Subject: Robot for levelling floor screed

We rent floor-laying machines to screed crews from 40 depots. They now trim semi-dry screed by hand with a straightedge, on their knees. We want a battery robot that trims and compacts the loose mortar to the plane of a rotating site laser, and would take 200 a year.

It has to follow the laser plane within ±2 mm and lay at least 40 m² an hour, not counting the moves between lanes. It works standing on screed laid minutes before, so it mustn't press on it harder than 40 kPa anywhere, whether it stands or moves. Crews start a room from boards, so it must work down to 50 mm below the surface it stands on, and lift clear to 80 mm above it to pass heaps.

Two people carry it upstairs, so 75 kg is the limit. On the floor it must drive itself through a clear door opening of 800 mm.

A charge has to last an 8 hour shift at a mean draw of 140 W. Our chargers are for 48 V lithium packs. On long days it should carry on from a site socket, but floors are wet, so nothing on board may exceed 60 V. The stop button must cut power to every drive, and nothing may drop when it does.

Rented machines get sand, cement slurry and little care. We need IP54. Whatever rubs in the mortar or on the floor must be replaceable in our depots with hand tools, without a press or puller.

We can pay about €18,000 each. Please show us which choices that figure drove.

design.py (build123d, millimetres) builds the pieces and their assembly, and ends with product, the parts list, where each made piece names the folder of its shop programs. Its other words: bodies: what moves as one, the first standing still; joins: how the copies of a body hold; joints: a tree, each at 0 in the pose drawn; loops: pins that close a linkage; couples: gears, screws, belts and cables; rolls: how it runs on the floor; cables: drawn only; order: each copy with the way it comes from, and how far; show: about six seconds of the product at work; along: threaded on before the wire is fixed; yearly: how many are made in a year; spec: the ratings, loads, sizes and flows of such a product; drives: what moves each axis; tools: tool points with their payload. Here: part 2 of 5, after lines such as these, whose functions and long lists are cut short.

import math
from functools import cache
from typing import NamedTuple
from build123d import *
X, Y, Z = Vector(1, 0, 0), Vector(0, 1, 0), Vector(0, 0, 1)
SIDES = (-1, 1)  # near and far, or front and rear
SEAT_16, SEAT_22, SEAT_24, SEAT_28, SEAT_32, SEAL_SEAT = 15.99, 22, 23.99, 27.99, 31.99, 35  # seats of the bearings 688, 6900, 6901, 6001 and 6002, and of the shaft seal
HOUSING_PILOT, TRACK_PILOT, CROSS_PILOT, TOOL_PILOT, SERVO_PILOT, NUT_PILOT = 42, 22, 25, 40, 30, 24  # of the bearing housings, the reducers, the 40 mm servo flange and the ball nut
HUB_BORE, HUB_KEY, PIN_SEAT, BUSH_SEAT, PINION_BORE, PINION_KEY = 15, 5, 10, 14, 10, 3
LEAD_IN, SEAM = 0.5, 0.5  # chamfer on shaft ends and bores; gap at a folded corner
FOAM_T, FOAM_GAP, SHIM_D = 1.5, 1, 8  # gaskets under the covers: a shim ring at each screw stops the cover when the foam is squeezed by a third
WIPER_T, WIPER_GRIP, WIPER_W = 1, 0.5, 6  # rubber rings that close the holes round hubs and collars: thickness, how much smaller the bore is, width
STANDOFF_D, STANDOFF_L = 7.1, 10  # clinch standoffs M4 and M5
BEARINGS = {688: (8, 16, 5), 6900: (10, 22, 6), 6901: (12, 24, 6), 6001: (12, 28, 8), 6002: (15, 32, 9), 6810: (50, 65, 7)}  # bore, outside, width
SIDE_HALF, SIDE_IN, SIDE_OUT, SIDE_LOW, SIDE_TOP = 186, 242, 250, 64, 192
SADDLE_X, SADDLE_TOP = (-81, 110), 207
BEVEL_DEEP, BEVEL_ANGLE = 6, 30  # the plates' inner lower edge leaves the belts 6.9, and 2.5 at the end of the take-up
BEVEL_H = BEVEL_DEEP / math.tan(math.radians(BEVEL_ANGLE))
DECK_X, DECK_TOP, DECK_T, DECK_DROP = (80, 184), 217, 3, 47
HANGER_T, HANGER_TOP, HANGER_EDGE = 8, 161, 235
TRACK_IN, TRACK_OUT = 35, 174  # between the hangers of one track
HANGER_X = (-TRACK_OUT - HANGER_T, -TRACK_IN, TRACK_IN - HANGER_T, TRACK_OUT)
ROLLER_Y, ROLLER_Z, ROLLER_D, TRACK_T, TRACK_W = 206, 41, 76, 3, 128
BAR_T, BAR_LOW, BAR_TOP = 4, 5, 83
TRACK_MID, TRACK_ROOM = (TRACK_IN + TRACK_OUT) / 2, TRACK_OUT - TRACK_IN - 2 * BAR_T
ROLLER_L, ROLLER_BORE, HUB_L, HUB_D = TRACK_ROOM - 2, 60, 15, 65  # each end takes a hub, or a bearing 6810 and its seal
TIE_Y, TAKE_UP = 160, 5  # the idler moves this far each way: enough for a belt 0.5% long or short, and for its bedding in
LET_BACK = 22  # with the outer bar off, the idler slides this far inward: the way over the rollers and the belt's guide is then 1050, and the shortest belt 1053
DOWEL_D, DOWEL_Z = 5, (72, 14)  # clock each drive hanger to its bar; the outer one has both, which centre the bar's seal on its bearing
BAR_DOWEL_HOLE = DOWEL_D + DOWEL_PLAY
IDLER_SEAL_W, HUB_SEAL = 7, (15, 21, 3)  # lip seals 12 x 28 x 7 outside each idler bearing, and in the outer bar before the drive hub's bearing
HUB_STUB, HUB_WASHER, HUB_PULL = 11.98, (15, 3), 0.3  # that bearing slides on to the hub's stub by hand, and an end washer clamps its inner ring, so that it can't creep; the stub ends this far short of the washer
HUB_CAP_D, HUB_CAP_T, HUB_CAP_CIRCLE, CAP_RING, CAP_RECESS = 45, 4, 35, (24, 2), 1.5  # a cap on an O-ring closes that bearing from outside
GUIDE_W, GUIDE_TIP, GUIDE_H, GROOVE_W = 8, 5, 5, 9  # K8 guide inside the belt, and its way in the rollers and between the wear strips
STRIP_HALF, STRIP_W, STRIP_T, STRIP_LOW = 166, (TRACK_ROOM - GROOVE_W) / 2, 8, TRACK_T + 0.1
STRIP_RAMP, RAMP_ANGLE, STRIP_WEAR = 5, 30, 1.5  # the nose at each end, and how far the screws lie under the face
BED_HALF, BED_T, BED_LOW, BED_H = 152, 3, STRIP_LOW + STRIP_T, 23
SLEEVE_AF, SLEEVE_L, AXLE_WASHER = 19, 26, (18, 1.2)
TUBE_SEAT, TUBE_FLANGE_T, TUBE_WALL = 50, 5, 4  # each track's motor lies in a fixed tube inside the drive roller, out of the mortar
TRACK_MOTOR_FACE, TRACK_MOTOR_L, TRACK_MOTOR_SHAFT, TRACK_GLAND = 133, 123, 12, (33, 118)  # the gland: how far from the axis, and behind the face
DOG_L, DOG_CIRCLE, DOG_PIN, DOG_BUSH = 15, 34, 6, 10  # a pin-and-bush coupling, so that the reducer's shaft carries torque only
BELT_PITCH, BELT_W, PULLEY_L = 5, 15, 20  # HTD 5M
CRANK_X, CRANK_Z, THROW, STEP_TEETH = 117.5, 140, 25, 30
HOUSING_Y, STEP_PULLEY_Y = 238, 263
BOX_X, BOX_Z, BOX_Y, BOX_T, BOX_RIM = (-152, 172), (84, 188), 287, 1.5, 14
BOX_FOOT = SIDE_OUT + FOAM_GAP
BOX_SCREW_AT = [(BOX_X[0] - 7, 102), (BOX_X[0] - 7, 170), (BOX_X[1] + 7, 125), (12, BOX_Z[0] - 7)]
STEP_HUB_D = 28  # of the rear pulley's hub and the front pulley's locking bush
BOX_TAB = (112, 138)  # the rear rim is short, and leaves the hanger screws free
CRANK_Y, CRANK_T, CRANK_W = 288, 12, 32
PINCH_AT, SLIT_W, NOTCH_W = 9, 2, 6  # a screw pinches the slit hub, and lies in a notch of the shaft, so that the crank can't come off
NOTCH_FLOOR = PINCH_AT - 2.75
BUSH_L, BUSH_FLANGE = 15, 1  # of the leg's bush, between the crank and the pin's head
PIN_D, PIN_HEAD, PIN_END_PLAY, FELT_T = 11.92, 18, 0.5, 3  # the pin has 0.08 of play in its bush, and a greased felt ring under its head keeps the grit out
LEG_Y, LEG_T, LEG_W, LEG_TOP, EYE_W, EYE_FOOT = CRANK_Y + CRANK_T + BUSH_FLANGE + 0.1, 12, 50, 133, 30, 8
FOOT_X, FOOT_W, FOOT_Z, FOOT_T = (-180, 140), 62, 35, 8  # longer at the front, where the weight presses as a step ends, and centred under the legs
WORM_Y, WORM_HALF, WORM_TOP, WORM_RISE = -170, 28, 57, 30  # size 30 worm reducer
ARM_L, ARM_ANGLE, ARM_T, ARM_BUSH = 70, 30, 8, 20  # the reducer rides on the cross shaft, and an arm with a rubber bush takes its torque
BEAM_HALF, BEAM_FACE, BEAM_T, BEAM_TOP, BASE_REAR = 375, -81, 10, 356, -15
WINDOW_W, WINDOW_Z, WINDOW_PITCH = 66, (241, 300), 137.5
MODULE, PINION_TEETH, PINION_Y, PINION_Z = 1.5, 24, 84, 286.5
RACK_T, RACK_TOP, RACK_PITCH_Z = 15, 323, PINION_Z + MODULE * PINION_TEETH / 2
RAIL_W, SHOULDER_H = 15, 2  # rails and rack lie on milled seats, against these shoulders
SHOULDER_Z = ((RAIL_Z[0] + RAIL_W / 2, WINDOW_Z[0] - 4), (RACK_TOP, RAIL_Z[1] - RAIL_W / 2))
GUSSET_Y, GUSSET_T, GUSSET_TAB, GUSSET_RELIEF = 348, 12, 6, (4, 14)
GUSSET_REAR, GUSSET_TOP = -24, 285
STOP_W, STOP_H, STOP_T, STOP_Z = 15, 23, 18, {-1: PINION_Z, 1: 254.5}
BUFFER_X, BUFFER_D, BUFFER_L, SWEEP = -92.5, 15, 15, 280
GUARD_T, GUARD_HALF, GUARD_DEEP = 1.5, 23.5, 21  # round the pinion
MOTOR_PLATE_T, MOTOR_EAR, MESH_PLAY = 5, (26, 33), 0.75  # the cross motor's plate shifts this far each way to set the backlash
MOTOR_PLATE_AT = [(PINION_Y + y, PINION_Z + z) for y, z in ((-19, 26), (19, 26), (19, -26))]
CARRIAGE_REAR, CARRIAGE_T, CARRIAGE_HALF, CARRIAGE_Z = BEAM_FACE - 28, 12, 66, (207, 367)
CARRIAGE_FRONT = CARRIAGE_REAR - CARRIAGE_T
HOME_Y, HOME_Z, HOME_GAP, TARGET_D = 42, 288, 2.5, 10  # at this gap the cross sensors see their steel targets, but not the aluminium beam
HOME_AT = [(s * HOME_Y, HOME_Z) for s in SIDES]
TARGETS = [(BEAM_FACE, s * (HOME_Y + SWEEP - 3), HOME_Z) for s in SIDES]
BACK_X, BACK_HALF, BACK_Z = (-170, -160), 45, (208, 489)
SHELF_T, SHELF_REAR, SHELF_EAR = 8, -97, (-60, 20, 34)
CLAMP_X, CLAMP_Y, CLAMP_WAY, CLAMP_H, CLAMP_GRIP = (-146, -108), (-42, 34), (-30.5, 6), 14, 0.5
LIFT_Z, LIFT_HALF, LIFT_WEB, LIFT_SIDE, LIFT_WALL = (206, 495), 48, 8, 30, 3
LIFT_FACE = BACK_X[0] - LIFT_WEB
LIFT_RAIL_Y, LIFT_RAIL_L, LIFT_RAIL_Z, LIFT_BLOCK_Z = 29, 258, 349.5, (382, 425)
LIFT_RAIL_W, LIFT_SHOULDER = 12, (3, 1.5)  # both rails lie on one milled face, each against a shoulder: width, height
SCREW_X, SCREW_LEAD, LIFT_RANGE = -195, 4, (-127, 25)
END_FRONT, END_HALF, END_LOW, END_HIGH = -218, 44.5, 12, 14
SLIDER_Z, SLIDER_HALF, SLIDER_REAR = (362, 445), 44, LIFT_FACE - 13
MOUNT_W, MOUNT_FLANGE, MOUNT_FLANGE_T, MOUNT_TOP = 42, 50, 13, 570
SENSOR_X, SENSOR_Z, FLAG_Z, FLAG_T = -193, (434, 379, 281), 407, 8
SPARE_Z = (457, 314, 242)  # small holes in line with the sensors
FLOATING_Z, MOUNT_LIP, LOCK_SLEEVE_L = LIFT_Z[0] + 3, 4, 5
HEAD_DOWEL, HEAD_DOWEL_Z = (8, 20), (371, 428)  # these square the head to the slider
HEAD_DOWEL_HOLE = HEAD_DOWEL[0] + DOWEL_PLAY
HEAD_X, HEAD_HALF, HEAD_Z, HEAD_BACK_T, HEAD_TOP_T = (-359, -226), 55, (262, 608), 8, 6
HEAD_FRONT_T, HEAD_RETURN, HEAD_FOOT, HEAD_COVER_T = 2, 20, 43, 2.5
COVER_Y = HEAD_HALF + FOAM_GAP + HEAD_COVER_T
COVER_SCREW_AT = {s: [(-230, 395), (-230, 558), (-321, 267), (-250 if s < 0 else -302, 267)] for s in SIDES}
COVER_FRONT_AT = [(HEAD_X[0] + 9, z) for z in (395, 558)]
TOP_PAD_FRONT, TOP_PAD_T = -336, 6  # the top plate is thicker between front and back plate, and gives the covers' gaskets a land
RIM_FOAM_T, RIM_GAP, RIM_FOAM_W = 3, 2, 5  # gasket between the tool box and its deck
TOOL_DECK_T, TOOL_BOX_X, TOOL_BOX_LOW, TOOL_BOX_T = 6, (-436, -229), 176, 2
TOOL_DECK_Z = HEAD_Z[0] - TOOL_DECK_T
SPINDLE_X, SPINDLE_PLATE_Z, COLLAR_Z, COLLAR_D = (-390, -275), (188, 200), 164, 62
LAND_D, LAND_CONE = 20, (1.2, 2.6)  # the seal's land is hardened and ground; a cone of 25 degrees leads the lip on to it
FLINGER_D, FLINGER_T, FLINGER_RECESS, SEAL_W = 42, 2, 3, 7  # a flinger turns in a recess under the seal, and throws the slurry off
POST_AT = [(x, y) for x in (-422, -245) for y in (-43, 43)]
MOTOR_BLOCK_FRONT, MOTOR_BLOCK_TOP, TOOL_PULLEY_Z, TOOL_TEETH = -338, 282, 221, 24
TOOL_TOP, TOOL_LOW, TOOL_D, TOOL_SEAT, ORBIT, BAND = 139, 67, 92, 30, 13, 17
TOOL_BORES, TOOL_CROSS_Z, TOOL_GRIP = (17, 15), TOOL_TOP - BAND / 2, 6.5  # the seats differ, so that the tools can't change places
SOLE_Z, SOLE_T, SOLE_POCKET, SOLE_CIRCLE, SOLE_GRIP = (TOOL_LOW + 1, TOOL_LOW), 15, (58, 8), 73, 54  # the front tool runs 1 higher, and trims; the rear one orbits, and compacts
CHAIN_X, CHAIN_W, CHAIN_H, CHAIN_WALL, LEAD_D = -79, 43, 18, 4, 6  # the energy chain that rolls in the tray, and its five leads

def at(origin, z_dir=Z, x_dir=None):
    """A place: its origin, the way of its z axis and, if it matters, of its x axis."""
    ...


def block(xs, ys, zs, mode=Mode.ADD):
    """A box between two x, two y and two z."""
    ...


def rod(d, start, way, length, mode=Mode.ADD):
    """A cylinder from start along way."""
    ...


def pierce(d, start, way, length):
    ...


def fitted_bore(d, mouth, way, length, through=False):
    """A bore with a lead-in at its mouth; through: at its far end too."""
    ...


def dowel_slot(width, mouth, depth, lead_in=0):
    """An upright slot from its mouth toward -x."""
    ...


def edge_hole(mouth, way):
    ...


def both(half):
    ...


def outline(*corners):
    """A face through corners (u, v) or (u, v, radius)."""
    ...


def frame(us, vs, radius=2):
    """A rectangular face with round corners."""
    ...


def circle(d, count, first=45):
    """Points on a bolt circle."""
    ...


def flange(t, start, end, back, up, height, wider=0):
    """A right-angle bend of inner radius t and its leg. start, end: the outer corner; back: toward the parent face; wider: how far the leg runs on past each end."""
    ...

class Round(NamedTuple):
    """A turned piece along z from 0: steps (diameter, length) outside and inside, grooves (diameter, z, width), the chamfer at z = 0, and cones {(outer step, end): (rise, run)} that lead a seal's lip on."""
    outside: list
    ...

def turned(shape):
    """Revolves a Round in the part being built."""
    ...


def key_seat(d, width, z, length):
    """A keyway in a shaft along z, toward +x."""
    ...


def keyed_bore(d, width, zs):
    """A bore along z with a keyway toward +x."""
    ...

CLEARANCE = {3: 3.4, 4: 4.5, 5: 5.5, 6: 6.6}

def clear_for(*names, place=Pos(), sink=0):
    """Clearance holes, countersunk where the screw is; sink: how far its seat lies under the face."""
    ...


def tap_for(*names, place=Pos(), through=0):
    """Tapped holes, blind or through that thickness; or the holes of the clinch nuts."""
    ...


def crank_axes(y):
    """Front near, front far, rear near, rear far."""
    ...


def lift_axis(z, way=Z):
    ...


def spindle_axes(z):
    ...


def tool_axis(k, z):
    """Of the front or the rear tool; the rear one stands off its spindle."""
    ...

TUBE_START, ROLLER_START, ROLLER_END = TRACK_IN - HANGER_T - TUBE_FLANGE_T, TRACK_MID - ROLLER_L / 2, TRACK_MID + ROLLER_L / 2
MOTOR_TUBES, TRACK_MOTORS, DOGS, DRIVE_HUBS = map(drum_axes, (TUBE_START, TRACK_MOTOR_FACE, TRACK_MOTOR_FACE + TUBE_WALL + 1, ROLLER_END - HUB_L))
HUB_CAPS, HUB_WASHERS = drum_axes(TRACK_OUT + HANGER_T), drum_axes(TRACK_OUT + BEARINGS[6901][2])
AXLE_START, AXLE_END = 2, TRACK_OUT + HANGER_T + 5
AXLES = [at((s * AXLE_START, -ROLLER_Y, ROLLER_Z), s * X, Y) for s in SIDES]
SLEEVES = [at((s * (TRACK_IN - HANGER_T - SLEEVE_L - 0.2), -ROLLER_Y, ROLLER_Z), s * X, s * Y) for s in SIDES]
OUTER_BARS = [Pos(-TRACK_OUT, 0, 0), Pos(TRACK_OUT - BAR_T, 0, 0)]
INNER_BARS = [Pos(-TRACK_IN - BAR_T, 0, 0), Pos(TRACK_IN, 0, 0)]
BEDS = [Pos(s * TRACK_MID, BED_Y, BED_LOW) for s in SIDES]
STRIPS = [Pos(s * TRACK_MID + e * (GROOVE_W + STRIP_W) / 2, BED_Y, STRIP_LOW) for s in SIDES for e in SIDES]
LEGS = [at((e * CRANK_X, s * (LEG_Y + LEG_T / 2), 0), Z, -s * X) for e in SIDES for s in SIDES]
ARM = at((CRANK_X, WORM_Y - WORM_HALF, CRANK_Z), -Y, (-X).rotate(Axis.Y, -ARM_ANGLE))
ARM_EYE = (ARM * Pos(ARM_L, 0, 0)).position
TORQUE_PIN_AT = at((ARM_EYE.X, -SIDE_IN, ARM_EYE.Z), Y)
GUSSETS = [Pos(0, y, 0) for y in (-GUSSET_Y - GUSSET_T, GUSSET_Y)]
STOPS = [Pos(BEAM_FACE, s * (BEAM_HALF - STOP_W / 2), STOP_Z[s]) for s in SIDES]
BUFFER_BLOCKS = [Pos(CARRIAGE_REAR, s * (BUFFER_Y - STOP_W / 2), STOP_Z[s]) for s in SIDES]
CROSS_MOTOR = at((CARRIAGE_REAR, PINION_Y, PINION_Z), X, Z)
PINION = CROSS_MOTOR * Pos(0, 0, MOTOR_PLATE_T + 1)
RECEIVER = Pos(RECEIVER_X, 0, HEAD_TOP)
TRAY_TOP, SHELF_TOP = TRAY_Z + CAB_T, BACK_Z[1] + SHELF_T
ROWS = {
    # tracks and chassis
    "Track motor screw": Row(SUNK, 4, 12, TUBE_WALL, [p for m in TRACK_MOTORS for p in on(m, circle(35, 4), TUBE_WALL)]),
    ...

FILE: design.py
# ---------------------------------------------------------------- chassis and tracks
def side_plate(s):
    with BuildPart() as plate:
        with BuildSketch(Plane.XZ.offset(-s * SIDE_IN)):
            add(outline((-SIDE_HALF, SIDE_LOW, 2), (SIDE_HALF, SIDE_LOW, 2), (SIDE_HALF, SIDE_TOP, 2), (SADDLE_X[1], SIDE_TOP), (SADDLE_X[1], SADDLE_TOP, 2),
                        (SADDLE_X[0], SADDLE_TOP, 2), (SADDLE_X[0], SIDE_TOP), (-SIDE_HALF, SIDE_TOP, 2)))
        extrude(amount=SIDE_OUT - SIDE_IN, dir=s * Y)
        with BuildSketch(Plane.YZ):
            add(outline(*[(s * SIDE_IN, SIDE_LOW), (s * (SIDE_IN + BEVEL_DEEP), SIDE_LOW), (s * SIDE_IN, SIDE_LOW + BEVEL_H)][::s]))
        extrude(amount=SIDE_HALF, both=True, mode=Mode.SUBTRACT)
        for x in both(CRANK_X):
            fitted_bore(HOUSING_PILOT, (x, s * SIDE_OUT, CRANK_Z), -s * Y, SIDE_OUT - SIDE_IN)  # pilots of the crank housings
        clear_for("Hanger screw", "Deck screw", "Torque pin screw")
        tap_for("Housing screw", "Side box screw", "Step jockey screw", "Saddle screw", through=SIDE_OUT - SIDE_IN)
        tap_for("Base screw", "Blanking screw")
    return plate.part


def make_near_side_plate():
    return side_plate(-1)


def make_far_side_plate():
    return side_plate(1)


def hanger_face(s, toe=((HANGER_EDGE, BAR_LOW, 22), (HANGER_EDGE, SIDE_LOW), (SIDE_IN, SIDE_LOW))):
    corners = [(SIDE_IN, HANGER_TOP), (221, HANGER_TOP, 3), (146, 56, 40), (152, BAR_LOW, 22), *toe]
    return outline(*[(s * y, *rest) for y, *rest in corners][::s])


def axle_slot(inward, width):
    with Locations(((inward - TAKE_UP) / 2 - ROLLER_Y, ROLLER_Z)):
        return SlotCenterToCenter(inward + TAKE_UP, width, mode=Mode.PRIVATE)


def idler_hanger(inward):
    place = Pos(HANGER_X[0], 0, 0)
    with BuildPart() as hanger:
        with BuildSketch(Plane.YZ):
            add(hanger_face(-1))
            add(axle_slot(inward, 12.3), mode=Mode.SUBTRACT)
        extrude(amount=HANGER_T, dir=X)
        pierce(STANDOFF_D + 0.2, (0, -TIE_Y, ROLLER_Z), X, HANGER_T)  # the bar's standoff lies in it, so that nothing crosses the idler's way
        clear_for("Tension screw", place=place)
        tap_for("Hanger screw", place=place)
    return hanger.part


def make_idler_hanger():
    return idler_hanger(TAKE_UP)


def make_inner_idler_hanger():  # its long slot lets the idler back
    return idler_hanger(LET_BACK)


def make_drive_hanger():  # the inner one, which carries the motor's tube
    place = Pos(HANGER_X[1], 0, 0)
    with BuildPart() as hanger:
        with BuildSketch(Plane.YZ):
            add(hanger_face(1, [(SIDE_IN, BAR_LOW, ROLLER_Z - BAR_LOW)]))
        extrude(amount=HANGER_T, dir=X)
        fitted_bore(TUBE_SEAT, (0, ROLLER_Y, ROLLER_Z), X, HANGER_T, through=True)
        pierce(DOWEL_D, (0, ROLLER_Y, DOWEL_Z[0]), X, HANGER_T)
        clear_for("Tie screw", place=place)
        tap_for("Hanger screw", place=place)
        tap_for("Tube screw", place=place, through=HANGER_T)
    return hanger.part


def outer_hanger(s):
    place, mouth = Pos(HANGER_X[0], 0, 0), (HANGER_T * (s < 0), ROLLER_Y, ROLLER_Z)
    with BuildPart() as hanger:
        with BuildSketch(Plane.YZ):
            add(hanger_face(1))
        extrude(amount=HANGER_T, dir=X)
        fitted_bore(SEAT_24, mouth, s * X, BEARINGS[6901][2])  # this bearing locates the roller, between the lip and the bar
        pierce(21, mouth, s * X, HANGER_T)
        for z in DOWEL_Z:
            pierce(DOWEL_D, (0, ROLLER_Y, z), X, HANGER_T)
        clear_for("Tie screw", "Hub cap screw", place=place)
        tap_for("Hanger screw", place=place)
    return hanger.part


def make_outer_drive_hanger():
    return outer_hanger(-1)


def make_rear_drive_hanger():  # the mirror of the front track's
    return outer_hanger(1)


def make_hub_cap():
    with BuildPart() as cap:
        rod(HUB_CAP_D, (0, 0, 0), Z, HUB_CAP_T)
        pierce(CAP_RING[0] + 2 * CAP_RING[1], (0, 0, 0), Z, CAP_RECESS)
        clear_for("Hub cap screw", place=HUB_CAPS[0])
    return cap.part


def bar_sketch(inward):
    height = BAR_TOP - BAR_LOW
    with BuildSketch(Plane.YZ) as bar:
        with Locations((0, BAR_LOW + height / 2)):
            SlotCenterToCenter(2 * ROLLER_Y, height)
        add(axle_slot(inward, 13), mode=Mode.SUBTRACT)
        with Locations((-TIE_Y, ROLLER_Z)):
            Circle(STANDOFF_D / 2, mode=Mode.SUBTRACT)
    return bar.sketch


def outer_bar(s):
    place = OUTER_BARS[s > 0]
    with BuildPart() as bar:
        extrude(bar_sketch(TAKE_UP), BAR_T, dir=X)
        fitted_bore(HUB_SEAL[1], (BAR_T * (s < 0), ROLLER_Y, ROLLER_Z), s * X, BAR_T)
        pierce(BAR_DOWEL_HOLE, (0, ROLLER_Y, DOWEL_Z[0]), X, BAR_T)
        dowel_slot(BAR_DOWEL_HOLE, (BAR_T, ROLLER_Y, DOWEL_Z[1]), BAR_T)
        clear_for("Tie screw", "Outer bed screw", place=place)
        tap_for("Hub cap screw", place=place, through=BAR_T)
    return bar.part


def make_outer_track_bar():
    return outer_bar(-1)


def make_rear_track_bar():  # the mirror of the front track's
    return outer_bar(1)


def make_inner_track_bar():
    with BuildPart() as bar:
        extrude(bar_sketch(LET_BACK), BAR_T, dir=X)
        pierce(TUBE_SEAT + 0.6, (0, ROLLER_Y, ROLLER_Z), X, BAR_T)
        pierce(DOWEL_D, (0, ROLLER_Y, DOWEL_Z[0]), X, BAR_T)
        clear_for("Tie screw", "Inner bed screw", place=INNER_BARS[0])
    return bar.part


def make_slider_bed():  # carries the wear strips
    with BuildPart() as bed:
        block(both(TRACK_ROOM / 2 - 2 * BED_T), both(BED_HALF), (0, BED_T))
        for s in SIDES:
            flange(BED_T, (s * TRACK_ROOM / 2, -BED_HALF, 0), (s * TRACK_ROOM / 2, BED_HALF, 0), -s * X, Z, BED_H)
        tap_for("Outer bed screw", "Inner bed screw", "Strip screw", place=BEDS[0])
    return bed.part


RAMP_L = STRIP_RAMP / math.tan(math.radians(RAMP_ANGLE))


def make_wear_strip():  # two press the belt's lower run flat on the screed, and hold its guide between them
    half = [(STRIP_HALF - RAMP_L, 0), (STRIP_HALF, STRIP_RAMP), (STRIP_HALF, STRIP_T)]
    with BuildPart() as strip:
        with BuildSketch(Plane.YZ):
            add(outline(*half, *[(-y, z) for y, z in half[::-1]]))
        extrude(amount=STRIP_W / 2, both=True)
        clear_for("Strip screw", place=STRIPS[0], sink=STRIP_WEAR)
    return strip.part


TIE_ROD = Round([(12, TRACK_ROOM)])
TIE_RODS = [at((s * TRACK_MID - TRACK_ROOM / 2, TIE_Y, ROLLER_Z), X) for s in SIDES]
ROLLER_TUBE = Round([(ROLLER_D, ROLLER_L)], [(HUB_D, HUB_L), (ROLLER_BORE, ROLLER_L - 2 * HUB_L), (HUB_D, HUB_L)],
                    [(ROLLER_D - 2 * GUIDE_H - 1, (ROLLER_L - GROOVE_W) / 2, GROOVE_W)])  # knurled to grip the belt; the knurl isn't drawn
IDLER_DEEP = IDLER_SEAL_W + BEARINGS[6001][2]
IDLER_HUB = Round([(HUB_D + 0.1, HUB_L), (40, 4)], [(SEAT_28, IDLER_DEEP), (23, HUB_L + 4 - IDLER_DEEP)])  # seat of a lip seal and a bearing 6001
AXLE_CLIP = TRACK_OUT + HANGER_T + AXLE_WASHER[1] - AXLE_START
DRIVE_HUB = Round([(HUB_D + 0.1, HUB_L), (HUB_SEAL[0], TRACK_OUT - ROLLER_END), (HUB_STUB, BEARINGS[6901][2] - HUB_PULL)], cones={(1, 1): (0.7, 1.5)})
IDLER_AXLE = Round([(12, ROLLER_START + IDLER_DEEP - AXLE_START), (15, ROLLER_L - 2 * IDLER_DEEP), (12, AXLE_END - ROLLER_END + IDLER_DEEP)], grooves=[(11.5, AXLE_CLIP, 1.1)],
                   cones={(0, 0): (0.9, 2), (2, 1): (0.9, 2)})  # the seals pass its groove and cross holes on a fitting sleeve
TUBE_SEAT_L, TUBE_DEEP = ROLLER_START + HUB_L + 1 - TUBE_START - TUBE_FLANGE_T, TRACK_MOTOR_FACE - TUBE_START
MOTOR_TUBE = Round([(70, TUBE_FLANGE_T), (TUBE_SEAT - 0.02, TUBE_SEAT_L), (47, TUBE_DEEP + TUBE_WALL - TUBE_FLANGE_T - TUBE_SEAT_L)], [(43, TUBE_DEEP), (TRACK_PILOT + 0.05, TUBE_WALL)])
DOG = Round([(48, DOG_L)], [(TRACK_MOTOR_SHAFT, DOG_L)])


def plain(shape):
    with BuildPart() as piece:
        turned(shape)
    return piece.part


def make_tie_rod():
    with BuildPart() as tie:
        turned(TIE_ROD)
        tap_for("Tie screw", place=TIE_RODS[0])
    return tie.part


def make_roller_tube():
    return plain(ROLLER_TUBE)


def make_idler_hub():
    return plain(IDLER_HUB)


def make_drive_hub():
    with BuildPart() as hub:
        turned(DRIVE_HUB)
        for x, y in circle(DOG_CIRCLE, 4):
            fitted_bore(DOG_PIN, (x, y, 0), Z, HUB_L)
        tap_for("Hub screw", place=DRIVE_HUBS[0])
    return hub.part


def make_motor_tube():  # heat-conducting sealant fills the gap round the motor; it isn't drawn
    with BuildPart() as tube:
        turned(MOTOR_TUBE)
        clear_for("Tube screw", "Track motor screw", place=MOTOR_TUBES[0])
    return tube.part


def make_drive_dog():
    with BuildPart() as dog:
        turned(DOG)
        keyed_bore(TRACK_MOTOR_SHAFT, 4, (0, DOG_L))
        for x, y in circle(DOG_CIRCLE, 4):
            fitted_bore(DOG_BUSH, (x, y, DOG_L), -Z, DOG_L)
        tap_for("Dog set screw", place=DOGS[0])
    return dog.part


def make_idler_axle():
    with BuildPart() as axle:
        turned(IDLER_AXLE)
        tap_for("Tension screw", place=AXLES[1], through=12)
    return axle.part


def make_axle_sleeve():  # one on each idler axle, as a stop against the inner hanger: each track is tensioned by itself
    with BuildPart() as sleeve:
        with BuildSketch():
            RegularPolygon(SLEEVE_AF / 2, 6, major_radius=False)
            Circle(6.1, mode=Mode.SUBTRACT)
        extrude(amount=SLEEVE_L)
        tap_for("Sleeve set screw", place=SLEEVES[0])
    return sleeve.part


def make_rear_deck():
    (front, rear), t = DECK_X, DECK_T
    with BuildPart() as deck:
        block((front, rear - 2 * t), both(SIDE_IN - 2 * t), (DECK_TOP - t, DECK_TOP))
        for s in SIDES:
            flange(t, (front, s * SIDE_IN, DECK_TOP), (rear - 2 * t, s * SIDE_IN, DECK_TOP), -s * Y, -Z, DECK_DROP)
        flange(t, (rear, 2 * t - SIDE_IN, DECK_TOP), (rear, SIDE_IN - 2 * t, DECK_TOP), -X, -Z, 25)
        tap_for("Deck screw", "Rear floor screw")
    return deck.part


# ---------------------------------------------------------------- step drive
SHAFT_END = CRANK_Y + CRANK_T
CRANK_HOUSING = Round([(HOUSING_PILOT - 0.04, SIDE_OUT - HOUSING_Y), (62, 5), (42, 7)], [(SEAT_32, 9), (27, 6), (SEAT_32, 9)])  # two bearings 6002
FLOATING_HOUSING = CRANK_HOUSING._replace(inside=[(SEAT_32 + 0.03, CRANK_HOUSING.length)])  # the cross shaft is located at its near end; at the far end the outer rings slide, 1 each way
STUB_START = HOUSING_Y - 5
CRANK_STUB = Round([(15, STEP_PULLEY_Y - STUB_START), (14.96, SHAFT_END - STEP_PULLEY_Y)], grooves=[(14.3, HOUSING_Y - STUB_START - 1.1, 1.1)])
CROSS_SHAFT = Round([(14.96, SHAFT_END - STEP_PULLEY_Y), (15, 2 * STEP_PULLEY_Y), (14.96, SHAFT_END - STEP_PULLEY_Y)],
                    grooves=[(14.3, SHAFT_END - HOUSING_Y, 1.1), (14.3, SHAFT_END + HOUSING_Y - 1.1, 1.1)])
CRANK_PIN = Round([(PIN_SEAT + 0.04, CRANK_T), (PIN_D, BUSH_L + PIN_END_PLAY), (PIN_HEAD, 2), (12, 3)])  # its journal is hardened, and ground with its seat
TORQUE_PIN = Round([(20, SIDE_IN + ARM_EYE.Y - ARM_T - 2), (9.96, ARM_T + 5)])
CRANK_KEY_Y, CRANK_KEY_L, WORM_KEY_L = 282.5, 32, 40
# Each front pulley sits on a keyless locking bush, and the stub's key drives only the crank. The bush is tightened with the belt taut, while a setting bar
# holds the keyways of both shafts parallel: so both cranks stand at one angle, whichever way the pulleys' teeth fall
STUB_KEY_Y, STUB_KEY_L = CRANK_Y + 5.5, 10
CROSS_KEYS = ((-CRANK_KEY_Y, CRANK_KEY_L), (WORM_Y, WORM_KEY_L), (CRANK_KEY_Y, CRANK_KEY_L))
STUB_NOTCH, CROSS_NOTCHES = CRANK_STUB.length - CRANK_T / 2, (CRANK_T / 2, CROSS_SHAFT.length - CRANK_T / 2)


def bearing_housing(shape):
    with BuildPart() as housing:
        turned(shape)
        clear_for("Housing screw", place=crank_axes(HOUSING_Y)[0])
    return housing.part


def make_crank_housing():
    return bearing_housing(CRANK_HOUSING)


def make_floating_housing():
    return bearing_housing(FLOATING_HOUSING)


def notch(z):
    block((-HUB_BORE / 2, -NOTCH_FLOOR), both(HUB_BORE / 2), (z - NOTCH_W / 2, z + NOTCH_W / 2), Mode.SUBTRACT)


def make_crank_stub():
    with BuildPart() as stub:
        turned(CRANK_STUB)
        key_seat(HUB_BORE, HUB_KEY, STUB_KEY_Y - STUB_START, STUB_KEY_L)
        notch(STUB_NOTCH)
    return stub.part


def make_cross_shaft():
    with BuildPart() as shaft:
        turned(CROSS_SHAFT)
        for y, length in CROSS_KEYS:
            key_seat(HUB_BORE, HUB_KEY, SHAFT_END + y, length)
        for z in CROSS_NOTCHES:
            notch(z)
    return shaft.part


def make_torque_arm():
    with BuildPart() as arm:
        with BuildSketch():
            Circle(40)
            add(outline((0, -32), (ARM_L + 15, -13, 12), (ARM_L + 15, 13, 12), (0, 32)))
            Circle(15, mode=Mode.SUBTRACT)
        extrude(amount=ARM_T)
        fitted_bore(ARM_BUSH, (ARM_L, 0, ARM_T), -Z, ARM_T)
        clear_for("Worm screw", place=ARM)
    return arm.part


def make_torque_pin():
    with BuildPart() as pin:
        turned(TORQUE_PIN)
        tap_for("Torque pin screw", place=TORQUE_PIN_AT)
    return pin.part


def side_box(s):
    (front, rear), (low, top), t, face, foot = BOX_X, BOX_Z, BOX_T, s * BOX_Y, s * BOX_FOOT
    xs, zs, deep = (front + 2 * t, rear - 2 * t), (low + 2 * t, top - 2 * t), BOX_Y - BOX_FOOT
    with BuildPart() as box:
        block(xs, (face - s * t, face), zs)
        flange(t, (xs[0], face, top), (xs[1], face, top), -Z, -s * Y, deep)
        flange(t, (xs[0], face, low), (xs[1], face, low), Z, -s * Y, deep - 2 * t)
        flange(t, (xs[0], foot, low + t), (xs[1], foot, low + t), s * Y, -Z, BOX_RIM + t)
        for x, inward, rim in ((front, X, zs), (rear, -X, BOX_TAB)):
            flange(t, (x, face, zs[0]), (x, face, zs[1]), inward, -s * Y, deep - 2 * t)
            flange(t, Vector(x, foot, rim[0]) + inward * t, Vector(x, foot, rim[1]) + inward * t, s * Y, -inward, BOX_RIM + t)
        for beside_tab in ((zs[0], BOX_TAB[0] - 2), (BOX_TAB[1] + 2, zs[1])):
            block((rear - t, rear), (foot, foot + s * 2 * t), beside_tab)
        for x in both(CRANK_X):
            pierce(STEP_HUB_D + 2, (x, face, CRANK_Z), -s * Y, t)
        clear_for("Side box screw")
    return box.part


def make_near_side_box():
    return side_box(-1)


def make_far_side_box():  # the mirror of the near one
    return side_box(1)


def make_side_box_gasket():  # at its free thickness, stuck on the side plate
    (front, rear), (low, top), bend, rim = BOX_X, BOX_Z, 2 * BOX_T, BOX_RIM
    with BuildPart() as gasket:
        with BuildSketch(Plane.XZ):
            add(frame((front - 1, rear + 1), (low - 1, top + 1), 1))
            for xs, zs in (((front - rim, front + 2), (low + bend, top - bend)), ((front + bend, rear - bend), (low - rim, low + 2)), ((rear - 2, rear + rim), BOX_TAB)):
                add(frame(xs, zs, 1))
            add(frame((front + 2.5, rear - 5), (low + 4, top - 5), 3), mode=Mode.SUBTRACT)
            with Locations(*BOX_SCREW_AT):
                Circle(SHIM_D / 2, mode=Mode.SUBTRACT)
        extrude(amount=FOAM_T / 2, both=True)
    return gasket.part


def wiper(shaft):
    with BuildPart() as ring:
        with BuildSketch():
            Circle(shaft / 2 + WIPER_W)
            Circle((shaft - WIPER_GRIP) / 2, mode=Mode.SUBTRACT)
        extrude(amount=WIPER_T)
    return ring.part


def make_hub_wiper():  # stuck inside the side box, and greased
    return wiper(STEP_HUB_D)


CRANK_HEEL = -18


def make_crank():
    place, half = crank_axes(CRANK_Y)[0], CRANK_W / 2
    with BuildPart() as crank:
        with BuildSketch():
            add(outline((CRANK_HEEL, -half, 4), (2 * THROW, -half, 10), (2 * THROW, half, 10), (CRANK_HEEL, half, 4)))
        extrude(amount=CRANK_T)
        fitted_bore(PIN_SEAT, (THROW, 0, CRANK_T), -Z, CRANK_T)
        fitted_bore(HUB_BORE, (0, 0, 0), Z, CRANK_T)
        keyed_bore(HUB_BORE, HUB_KEY, (0, CRANK_T))
        block((CRANK_HEEL, 0), both(SLIT_W / 2), (0, CRANK_T), Mode.SUBTRACT)
        clear_for("Pinch screw", place=place)
        tap_for("Pinch screw", place=place, through=half)
        tap_for("Pin set screw", place=place)
    return crank.part


def make_crank_pin():
    return plain(CRANK_PIN)


def make_leg_eye():
    pin, shoulder = CRANK_Z + THROW, LEG_TOP + EYE_FOOT
    with BuildPart() as eye:
        with BuildSketch(Plane.XZ):
            half = [(LEG_W / 2, LEG_TOP), (LEG_W / 2, shoulder), (EYE_W / 2, shoulder), (EYE_W / 2, pin + 16, 8)]
            add(outline(*half, *[(-x, *rest) for x, *rest in half[::-1]]))
        extrude(amount=LEG_T / 2, both=True)
        fitted_bore(BUSH_SEAT, (0, LEG_T / 2, pin), -Y, LEG_T)
        clear_for("Eye screw", place=LEGS[0])
    return eye.part


LEG_SLOT = (73, 13, 5)  # height, length, width


def make_leg():
    with BuildPart() as leg:
        with BuildSketch(Plane.XZ):
            with Locations((0, FOOT_Z + FOOT_T)):
                Rectangle(LEG_W, LEG_TOP - FOOT_Z - FOOT_T, align=(Align.CENTER, Align.MIN))
            with Locations((0, LEG_SLOT[0])):
                SlotOverall(*LEG_SLOT[1:], rotation=90, mode=Mode.SUBTRACT)
        extrude(amount=LEG_T / 2, both=True)
        tap_for("Eye screw", "Foot screw", place=LEGS[0])
    return leg.part


def make_foot():
    with BuildPart() as foot:
        with BuildSketch(Plane.XY.offset(FOOT_Z)):
            add(frame(FOOT_X, [LEG_Y + LEG_T / 2 + y for y in both(FOOT_W / 2)]))
        extrude(amount=FOOT_T)
        clear_for("Foot screw")
    return foot.part


# ---------------------------------------------------------------- beam and carriage
def make_beam():
    with BuildPart() as beam:
        with BuildSketch(Plane.YZ.offset(BEAM_FACE)):
            add(outline((-BEAM_HALF, DECK_TOP), (BEAM_HALF, DECK_TOP), (BEAM_HALF, BEAM_TOP), (-BEAM_HALF, BEAM_TOP)))
            with Locations((0, sum(WINDOW_Z) / 2)), GridLocations(WINDOW_PITCH, 1, 5, 1):
                RectangleRounded(WINDOW_W, WINDOW_Z[1] - WINDOW_Z[0], 5, mode=Mode.SUBTRACT)
        extrude(amount=BEAM_T)
        for zs in SHOULDER_Z:
            block((BEAM_FACE - SHOULDER_H, BEAM_FACE), both(BEAM_HALF), zs)
        for s in SIDES:
            edge_hole((BEAM_FACE + BEAM_T / 2, s * BEAM_HALF, DECK_TOP + 12), -s * Y)
        for target in TARGETS:
            pierce(TARGET_D, target, X, BEAM_T)
        tap_for("Rail screw", "Rack screw", "Stop screw", "Gusset screw", through=BEAM_T)
        tap_for("Rail end screw", through=BEAM_T + SHOULDER_H)
        tap_for("Beam screw")
    return beam.part


def make_beam_base():
    with BuildPart() as base:
        with BuildSketch(Plane.XY.offset(SADDLE_TOP)):
            add(frame((BEAM_FACE, BASE_REAR), both(BEAM_HALF), 1))
        extrude(amount=DECK_TOP - SADDLE_TOP)
        for s in SIDES:
            edge_hole((BEAM_FACE + BEAM_T / 2, s * BEAM_HALF, (SADDLE_TOP + DECK_TOP) / 2), -s * Y)
        clear_for("Beam screw", "Base screw")
        tap_for("Gusset screw", "Front floor screw", through=DECK_TOP - SADDLE_TOP)
    return base.part

def make_gusset():
    x, z, tab, (wide, high) = BEAM_FACE + BEAM_T, DECK_TOP, GUSSET_TAB, GUSSET_RELIEF
    with BuildPart() as gusset:
        with BuildSketch(Plane.XZ):
            add(outline((x, z + high), (x + wide, z + high, 1), (x + wide, z), (GUSSET_REAR, z), (GUSSET_REAR, z + tab), (-39, z + tab), (x + tab, z + 42), (x + tab, GUSSET_TOP), (x, GUSSET_TOP)))
        extrude(amount=GUSSET_T, dir=Y)
        clear_for("Gusset screw", place=GUSSETS[0])
    return gusset.part


def make_end_stop():
    with BuildPart() as stop:
        block((-STOP_T, 0), both(STOP_W / 2), both(STOP_H / 2))
        clear_for("Stop screw", place=STOPS[0])
    return stop.part


BUFFER_BLOCK_L, BUFFER_STUD = 25, 10


def make_buffer_block():
    with BuildPart() as holder:
        block((0, BUFFER_BLOCK_L), both(STOP_W / 2), both(STOP_H / 2))
        pierce(4, (BUFFER_X - CARRIAGE_REAR, -STOP_W / 2, 0), Y, STOP_W)  # M4 for the buffer's stud
        tap_for("Buffer block screw", place=BUFFER_BLOCKS[0])
    return holder.part


def make_carriage_plate():
    half, (low, top), (tip, ear) = CARRIAGE_HALF, CARRIAGE_Z, MOTOR_EAR
    with BuildPart() as plate:
        with BuildSketch(Plane.YZ.offset(CARRIAGE_FRONT)):
            add(outline((-half, low, 2), (half, low, 2), (half, PINION_Z - ear - 14, 6), (PINION_Y + tip, PINION_Z - ear, 6), (PINION_Y + tip, PINION_Z + ear, 6),
                        (half, PINION_Z + ear + 8, 6), (half, top, 2), (-half, top, 2)))
            with Locations((PINION_Y, PINION_Z)):
                Circle(22, mode=Mode.SUBTRACT)  # the 42 mm reducer reaches through, which keeps the pinion near its bearings
            with Locations(*MOTOR_PLATE_AT):
                Circle(2 + MESH_PLAY, mode=Mode.SUBTRACT)
            with Locations(*HOME_AT):
                Circle(4.2, mode=Mode.SUBTRACT)  # for the M8 sensors
        extrude(amount=CARRIAGE_T)
        for s in SIDES:
            for z in (low + 6, top - 6):
                edge_hole((CARRIAGE_FRONT + CARRIAGE_T / 2, s * half, z), -s * Y)
        clear_for("Block screw", "Buffer block screw")
        tap_for("Spacer screw", through=CARRIAGE_T)
    return plate.part


def make_motor_plate():
    (tip, ear), over_buffer = MOTOR_EAR, -19.5
    with BuildPart() as plate:
        with BuildSketch(Plane(origin=CROSS_MOTOR.position, x_dir=Y, z_dir=X)):
            add(outline((-tip, over_buffer, 3), (2, over_buffer, 3), (12, -ear, 3), (tip, -ear, 6), (tip, ear, 6), (-tip, ear, 6)))
            Circle(CROSS_PILOT / 2 + 0.15, mode=Mode.SUBTRACT)
        extrude(amount=MOTOR_PLATE_T)
        clear_for("Cross motor screw")
        tap_for("Motor plate screw", through=MOTOR_PLATE_T)
    return plate.part


PINION_HUB, PINION_FACE, BACKLASH = 9, 12, 0.1
PINION_BLANK = Round([(22, PINION_HUB), (MODULE * (PINION_TEETH + 2), PINION_FACE)], [(PINION_BORE, PINION_HUB + PINION_FACE)])


def tooth_gap():
    """The involute gap between two teeth of the pinion, about +x."""
    r, angle = MODULE * PINION_TEETH / 2, math.radians(20)
    base, root, tip = r * math.cos(angle), r - 1.25 * MODULE, r + 1.2 * MODULE
    involute = lambda radius: math.tan(a := math.acos(base / max(radius, base))) - a
    half = lambda radius: (math.pi * MODULE / 2 + BACKLASH) / (2 * r) - involute(r) + involute(radius)
    point = lambda radius, s: Vector(radius * math.cos(half(radius)), s * radius * math.sin(half(radius)))
    flanks = [[point(base + (tip - base) * k / 5, s) for k in range(6)] for s in SIDES]
    corners = [flanks[0][0], point(root, -1), point(root, 1), flanks[1][0]]
    return Face(Wire([*map(Edge.make_spline, flanks), *map(Edge.make_line, corners, corners[1:]), Edge.make_line(flanks[0][-1], flanks[1][-1])]))


def make_pinion():
    with BuildPart() as pinion:
        turned(PINION_BLANK)
        with BuildSketch(Plane.XY.offset(PINION_HUB)):
            with PolarLocations(0, PINION_TEETH, 180 / PINION_TEETH):
                add(tooth_gap())
        extrude(amount=PINION_FACE, dir=Z, mode=Mode.SUBTRACT)
        keyed_bore(PINION_BORE, PINION_KEY, (0, PINION_BLANK.length))
        tap_for("Pinion set screw", place=PINION)
    return pinion.part


def make_pinion_guard():  # keeps fingers out of the mesh
    x, t, reach = CARRIAGE_REAR + MOTOR_PLATE_T, GUARD_T, GUARD_HALF - 5
    with BuildPart() as guard:
        block((x, x + t), [PINION_Y + y for y in both(GUARD_HALF - 2 * t)], (PINION_Z - reach, PINION_Z + reach))
        for s in SIDES:
            y = PINION_Y + s * GUARD_HALF
            flange(t, (x, y, PINION_Z - reach), (x, y, RACK_PITCH_Z - 2 * MODULE), -s * Y, X, GUARD_DEEP)
        pierce(24, (x, PINION_Y, PINION_Z), X, t)
        clear_for("Cross motor screw")
    return guard.part


CARRIAGE_SPACER = Round([(18, CARRIAGE_FRONT - BACK_X[1])], [(CLEARANCE[6], CARRIAGE_FRONT - BACK_X[1])])


def make_carriage_spacer():
    return plain(CARRIAGE_SPACER)


# ---------------------------------------------------------------- lift
def make_lift_back_plate():
    with BuildPart() as plate:
        block(BACK_X, both(BACK_HALF), BACK_Z)
        clear_for("Spacer screw")
        tap_for("Lift base screw", through=BACK_X[1] - BACK_X[0])
        tap_for("Shelf screw")
    return plate.part


def make_shelf():
    rear, near, far = SHELF_EAR
    with BuildPart() as shelf:
        with BuildSketch(Plane.XY.offset(BACK_Z[1])):
            add(outline((BACK_X[0], -BACK_HALF, 2), (SHELF_REAR, -BACK_HALF, 3), (SHELF_REAR, near - 22, 10), (rear, near, 4), (rear, far, 3), (-105, far, 6), (-115, BACK_HALF, 6), (BACK_X[0], BACK_HALF, 2)))
        extrude(amount=SHELF_T)
        clear_for("Shelf screw", "Bracket screw", "Clamp screw")
    return shelf.part


def make_cable_clamp():
    with BuildPart() as clamp:
        with BuildSketch(Plane.XY.offset(SHELF_TOP)):
            add(frame(CLAMP_X, CLAMP_Y, 3))
        extrude(amount=CLAMP_H)
        block(CLAMP_X, CLAMP_WAY, (SHELF_TOP, SHELF_TOP + LEAD_D - CLAMP_GRIP), Mode.SUBTRACT)
        clear_for("Clamp screw", sink=4)
    return clamp.part


def lift_section(back, face):
    tip, inner = BACK_X[0] - LIFT_SIDE, LIFT_HALF - LIFT_WALL
    return [(back, -LIFT_HALF), (back, LIFT_HALF), (tip, LIFT_HALF), (tip, inner), (face, inner), (face, -inner), (tip, -inner), (tip, -LIFT_HALF)]


LIFT_SHOULDER_Y = (LIFT_RAIL_Y - LIFT_RAIL_W / 2 - LIFT_SHOULDER[0], LIFT_RAIL_Y - LIFT_RAIL_W / 2)
LIFT_SHOULDER_Z = (LIFT_RAIL_Z - LIFT_RAIL_L / 2, LIFT_RAIL_Z + LIFT_RAIL_L / 2)


def make_lift_channel():  # its back, and the face for rails and end blocks, are milled flat and parallel
    with BuildPart() as channel:
        with BuildSketch(Plane.XY.offset(LIFT_Z[0])):
            add(outline(*lift_section(BACK_X[0], LIFT_FACE)))
        extrude(amount=LIFT_Z[1] - LIFT_Z[0], dir=Z)
        for s in SIDES:
            block((LIFT_FACE - LIFT_SHOULDER[1], LIFT_FACE), [s * y for y in LIFT_SHOULDER_Y], LIFT_SHOULDER_Z)
        for z in SPARE_Z:
            pierce(2.5, (SENSOR_X, -LIFT_HALF, z), Y, LIFT_WALL)
        clear_for("Lift base screw", "End block screw")
        tap_for("Lift rail screw", through=LIFT_WEB)
        tap_for("Sensor screw", "Junction screw", through=LIFT_WALL)
    return channel.part


def make_lower_end_block():
    top = LIFT_Z[0] + END_LOW
    with BuildPart() as end:
        block((END_FRONT, LIFT_FACE), both(END_HALF), (LIFT_Z[0], top))
        fitted_bore(SEAT_16, (SCREW_X, 0, LIFT_Z[0]), Z, FLOATING_Z + BEARINGS[688][2] - LIFT_Z[0])  # floating bearing 688, and room under it for the circlip's lugs
        pierce(13, (SCREW_X, 0, top), -Z, END_LOW)
        tap_for("End block screw")
    return end.part


def make_upper_end_block():
    top = LIFT_Z[1]
    with BuildPart() as end:
        block((END_FRONT, LIFT_FACE), both(END_HALF), (top - END_HIGH, top))
        fitted_bore(SEAT_22, (SCREW_X, 0, top), -Z, 12)  # two bearings 6900
        pierce(18, (SCREW_X, 0, top), -Z, END_HIGH)
        clear_for("Mount screw")
        tap_for("End block screw")
    return end.part


SLIDER_BOSS = (LIFT_FACE - 2, 15)  # rear face, half width


def make_slider():
    with BuildPart() as slider:
        block((HEAD_X[1], SLIDER_REAR), both(SLIDER_HALF), SLIDER_Z)
        block((SLIDER_REAR, SLIDER_BOSS[0]), both(SLIDER_BOSS[1]), SLIDER_Z)
        fitted_bore(NUT_PILOT, (SCREW_X, 0, SLIDER_Z[0]), Z, 32)  # body of the ball nut
        pierce(14, (SCREW_X, 0, SLIDER_Z[0]), Z, SLIDER_Z[1] - SLIDER_Z[0])
        for z in HEAD_DOWEL_Z:
            fitted_bore(HEAD_DOWEL[0], (HEAD_X[1], 0, z), X, HEAD_DOWEL[1] - HEAD_BACK_T)
        clear_for("Slider screw", sink=8)
        tap_for("Ball nut screw", "Head screw", "Flag screw")
    return slider.part


def make_motor_mount():
    under = MOUNT_TOP - MOUNT_FLANGE_T
    with BuildPart() as mount:
        with BuildSketch(Plane(lift_axis(LIFT_Z[1]))):
            RectangleRounded(MOUNT_W, MOUNT_W, 3)
        extrude(amount=under - LIFT_Z[1])
        with BuildSketch(Plane(lift_axis(under))):
            Rectangle(MOUNT_FLANGE, MOUNT_FLANGE)
        extrude(amount=MOUNT_FLANGE_T)
        fitted_bore(SERVO_PILOT, (SCREW_X, 0, MOUNT_TOP), -Z, MOUNT_TOP - LIFT_Z[1] - MOUNT_LIP)  # pilot of a 40 mm servo flange, and room for the coupling and for a socket on the lock nut
        pierce(19, (SCREW_X, 0, MOUNT_TOP), -Z, MOUNT_TOP - LIFT_Z[1])
        pierce(7, ROWS["Lift coupling screw"].seats[0][0], Y, MOUNT_W / 2)  # way for the coupling's screw
        tap_for("Mount screw", "Lift motor screw")
    return mount.part


def make_sensor_flag():
    y = -SLIDER_HALF
    with BuildPart() as flag:
        with BuildSketch(Plane.XY.offset(FLAG_Z)):
            add(outline((-213, y), (-213, y - 17), (-187, y - 17), (-187, y - 13), (-205, y - 13), (-205, y)))
        extrude(amount=FLAG_T, dir=Z)
        clear_for("Flag screw")
    return flag.part


# ---------------------------------------------------------------- head
def make_head_back_plate():
    with BuildPart() as plate:
        block((HEAD_X[1] - HEAD_BACK_T, HEAD_X[1]), both(HEAD_HALF), HEAD_Z)
        fitted_bore(HEAD_DOWEL_HOLE, (HEAD_X[1], 0, HEAD_DOWEL_Z[1]), -X, HEAD_BACK_T)
        dowel_slot(HEAD_DOWEL_HOLE, (HEAD_X[1], 0, HEAD_DOWEL_Z[0]), HEAD_BACK_T, LEAD_IN)
        clear_for("Head screw", "Head back screw")
        tap_for("Cover screw", "Top rear screw")
    return plate.part


def make_head_front():
    x, (low, top), t = HEAD_X[0], HEAD_Z, HEAD_FRONT_T
    half = HEAD_HALF - 2 * t
    with BuildPart() as front:
        block((x, x + t), both(half), (low + 2 * t, top - 2 * t))
        for s in SIDES:
            flange(t, (x, s * HEAD_HALF, low + 2 * t), (x, s * HEAD_HALF, top - 2 * t), -s * Y, X, HEAD_RETURN)
        flange(t, (x, -half, top), (x, half, top), -Z, X, HEAD_RETURN)
        flange(t, (x + t, -half, low), (x + t, half, low), Z, -X, HEAD_FOOT)
        panel_holes("Breather")
        clear_for("Head foot screw")
        tap_for("Top front screw", "Cover front screw")
    return front.part


def make_head_top_plate():
    with BuildPart() as plate:
        with BuildSketch(Plane.XY.offset(HEAD_Z[1])):
            add(frame(HEAD_X, both(HEAD_HALF), 1))
        extrude(amount=HEAD_TOP_T)
        block((TOP_PAD_FRONT, HEAD_X[1] - HEAD_BACK_T), both(HEAD_HALF), (HEAD_Z[1] - TOP_PAD_T, HEAD_Z[1]))
        pierce(18, RECEIVER.position, -Z, HEAD_TOP_T + TOP_PAD_T)
        panel_holes("Aerial")
        clear_for("Top front screw", "Top rear screw", "Receiver screw")
    return plate.part


def head_cover(s):
    with BuildPart() as cover:
        with BuildSketch(Plane.XZ.offset(-s * COVER_Y)):
            add(frame(HEAD_X, HEAD_Z, 1))
        extrude(amount=HEAD_COVER_T, dir=-s * Y)
        if s > 0:
            panel_holes("Tool socket", "Receiver socket")
        clear_for("Cover front screw", "Cover screw")
    return cover.part


def make_near_head_cover():
    return head_cover(-1)


def make_far_head_cover():
    return head_cover(1)


def make_cover_gasket():  # at its free thickness, stuck on either cover; it bears on front, top plate, back plate and motor block
    outer = frame((HEAD_X[0] + HEAD_FRONT_T, HEAD_X[1]), HEAD_Z, 1)
    screws_at = sorted({*COVER_FRONT_AT, *COVER_SCREW_AT[-1], *COVER_SCREW_AT[1]})
    with BuildPart() as gasket:
        with BuildSketch(Plane.XZ):
            add(outer)
            add(frame((HEAD_X[0] + HEAD_RETURN, HEAD_X[1] - HEAD_BACK_T), (MOTOR_BLOCK_TOP, HEAD_Z[1] - TOP_PAD_T), 3), mode=Mode.SUBTRACT)
            with Locations(*screws_at):
                Circle(SHIM_D)
                Circle(SHIM_D / 2, mode=Mode.SUBTRACT)
            add(outer, mode=Mode.INTERSECT)
        extrude(amount=FOAM_T / 2, both=True)
    return gasket.part


def make_tool_deck():
    with BuildPart() as deck:
        with BuildSketch(Plane.XY.offset(TOOL_DECK_Z)):
            add(frame((TOOL_BOX_X[0], HEAD_X[1]), both(HEAD_HALF)))
            with Locations((SPINDLE_X[1], 0)):
                Circle(17, mode=Mode.SUBTRACT)
        extrude(amount=TOOL_DECK_T)
        clear_for("Upper post screw", "Tool motor screw")
        tap_for("Head foot screw", through=TOOL_DECK_T)
    return deck.part


def make_motor_block():
    with BuildPart() as seat:
        block((MOTOR_BLOCK_FRONT, HEAD_X[1] - HEAD_BACK_T), both(HEAD_HALF), (HEAD_Z[0], MOTOR_BLOCK_TOP))
        fitted_bore(TOOL_PILOT, (SPINDLE_X[1], 0, MOTOR_BLOCK_TOP), -Z, MOTOR_BLOCK_TOP - HEAD_Z[0])  # pilot of a 60 mm reducer
        clear_for("Tool motor screw")
        tap_for("Head back screw", "Cover screw")
    return seat.part


def make_spindle_plate():
    with BuildPart() as plate:
        with BuildSketch(Plane.XY.offset(SPINDLE_PLATE_Z[0])):
            add(frame((TOOL_BOX_X[0] + 4, TOOL_BOX_X[1] - 4), both(HEAD_HALF - TOOL_BOX_T - 0.2), 4))
        extrude(amount=SPINDLE_PLATE_Z[1] - SPINDLE_PLATE_Z[0])
        for x in SPINDLE_X:
            fitted_bore(HOUSING_PILOT, (x, 0, SPINDLE_PLATE_Z[0]), Z, SPINDLE_PLATE_Z[1] - SPINDLE_PLATE_Z[0])
        clear_for("Collar screw", "Lower post screw", "Tool jockey screw")
        tap_for("Tool box screw")
    return plate.part


POST = Round([(12, TOOL_DECK_Z - SPINDLE_PLATE_Z[1])])
POSTS = [Pos(x, y, SPINDLE_PLATE_Z[1]) for x, y in POST_AT]
SPINDLE_HOUSING = Round([(COLLAR_D, SPINDLE_PLATE_Z[0] - COLLAR_Z), (HOUSING_PILOT - 0.04, 31)],
                        [(FLINGER_D + 2, FLINGER_RECESS), (SEAL_SEAT, SEAL_W + 0.5), (SEAT_32, 11.5), (27, 24), (SEAT_32, 9)])  # the flinger, a lip seal and two bearings 6002
SPINDLE_LOW, SPINDLE_BEARING_Z = TOOL_TOP - TOOL_SEAT, (COLLAR_Z + 13, COLLAR_Z + 46)
SPINDLES = [Round([(bore - 0.04, TOOL_SEAT), (LAND_D, SPINDLE_BEARING_Z[0] - TOOL_TOP), (15.01, TOOL_PULLEY_Z - SPINDLE_BEARING_Z[0]), (14.96, PULLEY_L), *stub],
                  grooves=[(14.3, SPINDLE_BEARING_Z[1] + 9 - SPINDLE_LOW, 1.1)], cones={(1, 1): LAND_CONE})
            for bore, stub in zip(TOOL_BORES, ([], [(12, 13)]))]  # the rear one reaches up into the motor's coupling
SPINDLE_KEY = (TOOL_PULLEY_Z + PULLEY_L / 2 - SPINDLE_LOW, 16)  # middle, length
SOLE_RIM, TOOL_SLEEVE_T = 6, 2
SLEEVE_SPIGOT, TOOL_SLEEVE_L = TOOL_D - 2 * TOOL_SLEEVE_T - 0.2, TOOL_TOP - BAND - TOOL_LOW - SOLE_RIM
TOOL_SLEEVE = Round([(TOOL_D, TOOL_SLEEVE_L)], [(TOOL_D - 2 * TOOL_SLEEVE_T, TOOL_SLEEVE_L)])  # held between the rear tool's hub and its sole
TOOLS = [Round([(SOLE_POCKET[0] - 0.2, 4), (TOOL_D - 1, TOOL_TOP - SOLE_Z[0] - SOLE_T - 10), (TOOL_D + 1, 10)]), Round([(SLEEVE_SPIGOT, 18), (TOOL_D + 1, BAND)])]
SOLES = [Round([(TOOL_D - 1, SOLE_T)], nose=3), Round([(TOOL_D, SOLE_RIM), (SLEEVE_SPIGOT, SOLE_T - SOLE_RIM)], nose=3)]  # closed and hardened: they take the wear, and are changed by three screws
TOOLS_AT, SOLES_AT = [tool_axis(k, TOOL_TOP - shape.length) for k, shape in enumerate(TOOLS)], [tool_axis(k, z) for k, z in enumerate(SOLE_Z)]


def make_post():
    with BuildPart() as post:
        turned(POST)
        tap_for("Lower post screw", "Upper post screw", place=POSTS[0])
    return post.part


def make_spindle_housing():
    with BuildPart() as housing:
        turned(SPINDLE_HOUSING)
        tap_for("Collar screw", place=spindle_axes(COLLAR_Z)[0])
    return housing.part


def spindle(k):
    with BuildPart() as shaft:
        turned(SPINDLES[k])
        key_seat(HUB_BORE, HUB_KEY, *SPINDLE_KEY)
        pierce(ROWS["Tool screw"].d, (-TOOL_BORES[k], 0, TOOL_CROSS_Z - SPINDLE_LOW), X, 2 * TOOL_BORES[k])  # M5 for the cross screw that holds and drives the tool
    return shaft.part


def make_front_spindle():
    return spindle(0)


def make_rear_spindle():
    return spindle(1)


def tool(k):
    top, y, bore = TOOLS[k].length, k * ORBIT, TOOL_BORES[k]
    cross = top - TOOL_TOP + TOOL_CROSS_Z
    with BuildPart() as body:
        turned(TOOLS[k])
        fitted_bore(bore, (0, y, top), -Z, top)
        pierce(CLEARANCE[5], (0, y, cross), -X, TOOL_D)  # the cross screw lies above the mortar
        pierce(10, (-bore / 2 - TOOL_GRIP, y, cross), -X, TOOL_D)
        clear_for("Sole screw", place=TOOLS_AT[k], sink=3)
    return body.part


def make_front_tool():
    return tool(0)


def make_rear_tool():
    return tool(1)


def sole(k):
    with BuildPart() as disc:
        turned(SOLES[k])
        pierce(SOLE_POCKET[0], (0, 0, SOLE_T), -Z, SOLE_POCKET[1])
        tap_for("Sole screw", place=SOLES_AT[k])
    return disc.part


def make_front_sole():
    return sole(0)


def make_rear_sole():
    return sole(1)


def make_tool_sleeve():
    return plain(TOOL_SLEEVE)


def tray(xs, half, z, t, up, height):
    """A floor with four walls, whose corners close to a narrow seam."""
    inner, side = (xs[0] + 2 * t, xs[1] - 2 * t), half - 2 * t
    block(inner, both(side), (z, z + up.Z * t))
    for s, x in zip(SIDES, xs):
        flange(t, (x, -side, z), (x, side, z), -s * X, up, height, t - SEAM)
        flange(t, (inner[0], s * half, z), (inner[1], s * half, z), -s * Y, up, height, 2 * t - SEAM)


TOOL_BOX_TOP = TOOL_DECK_Z - RIM_GAP
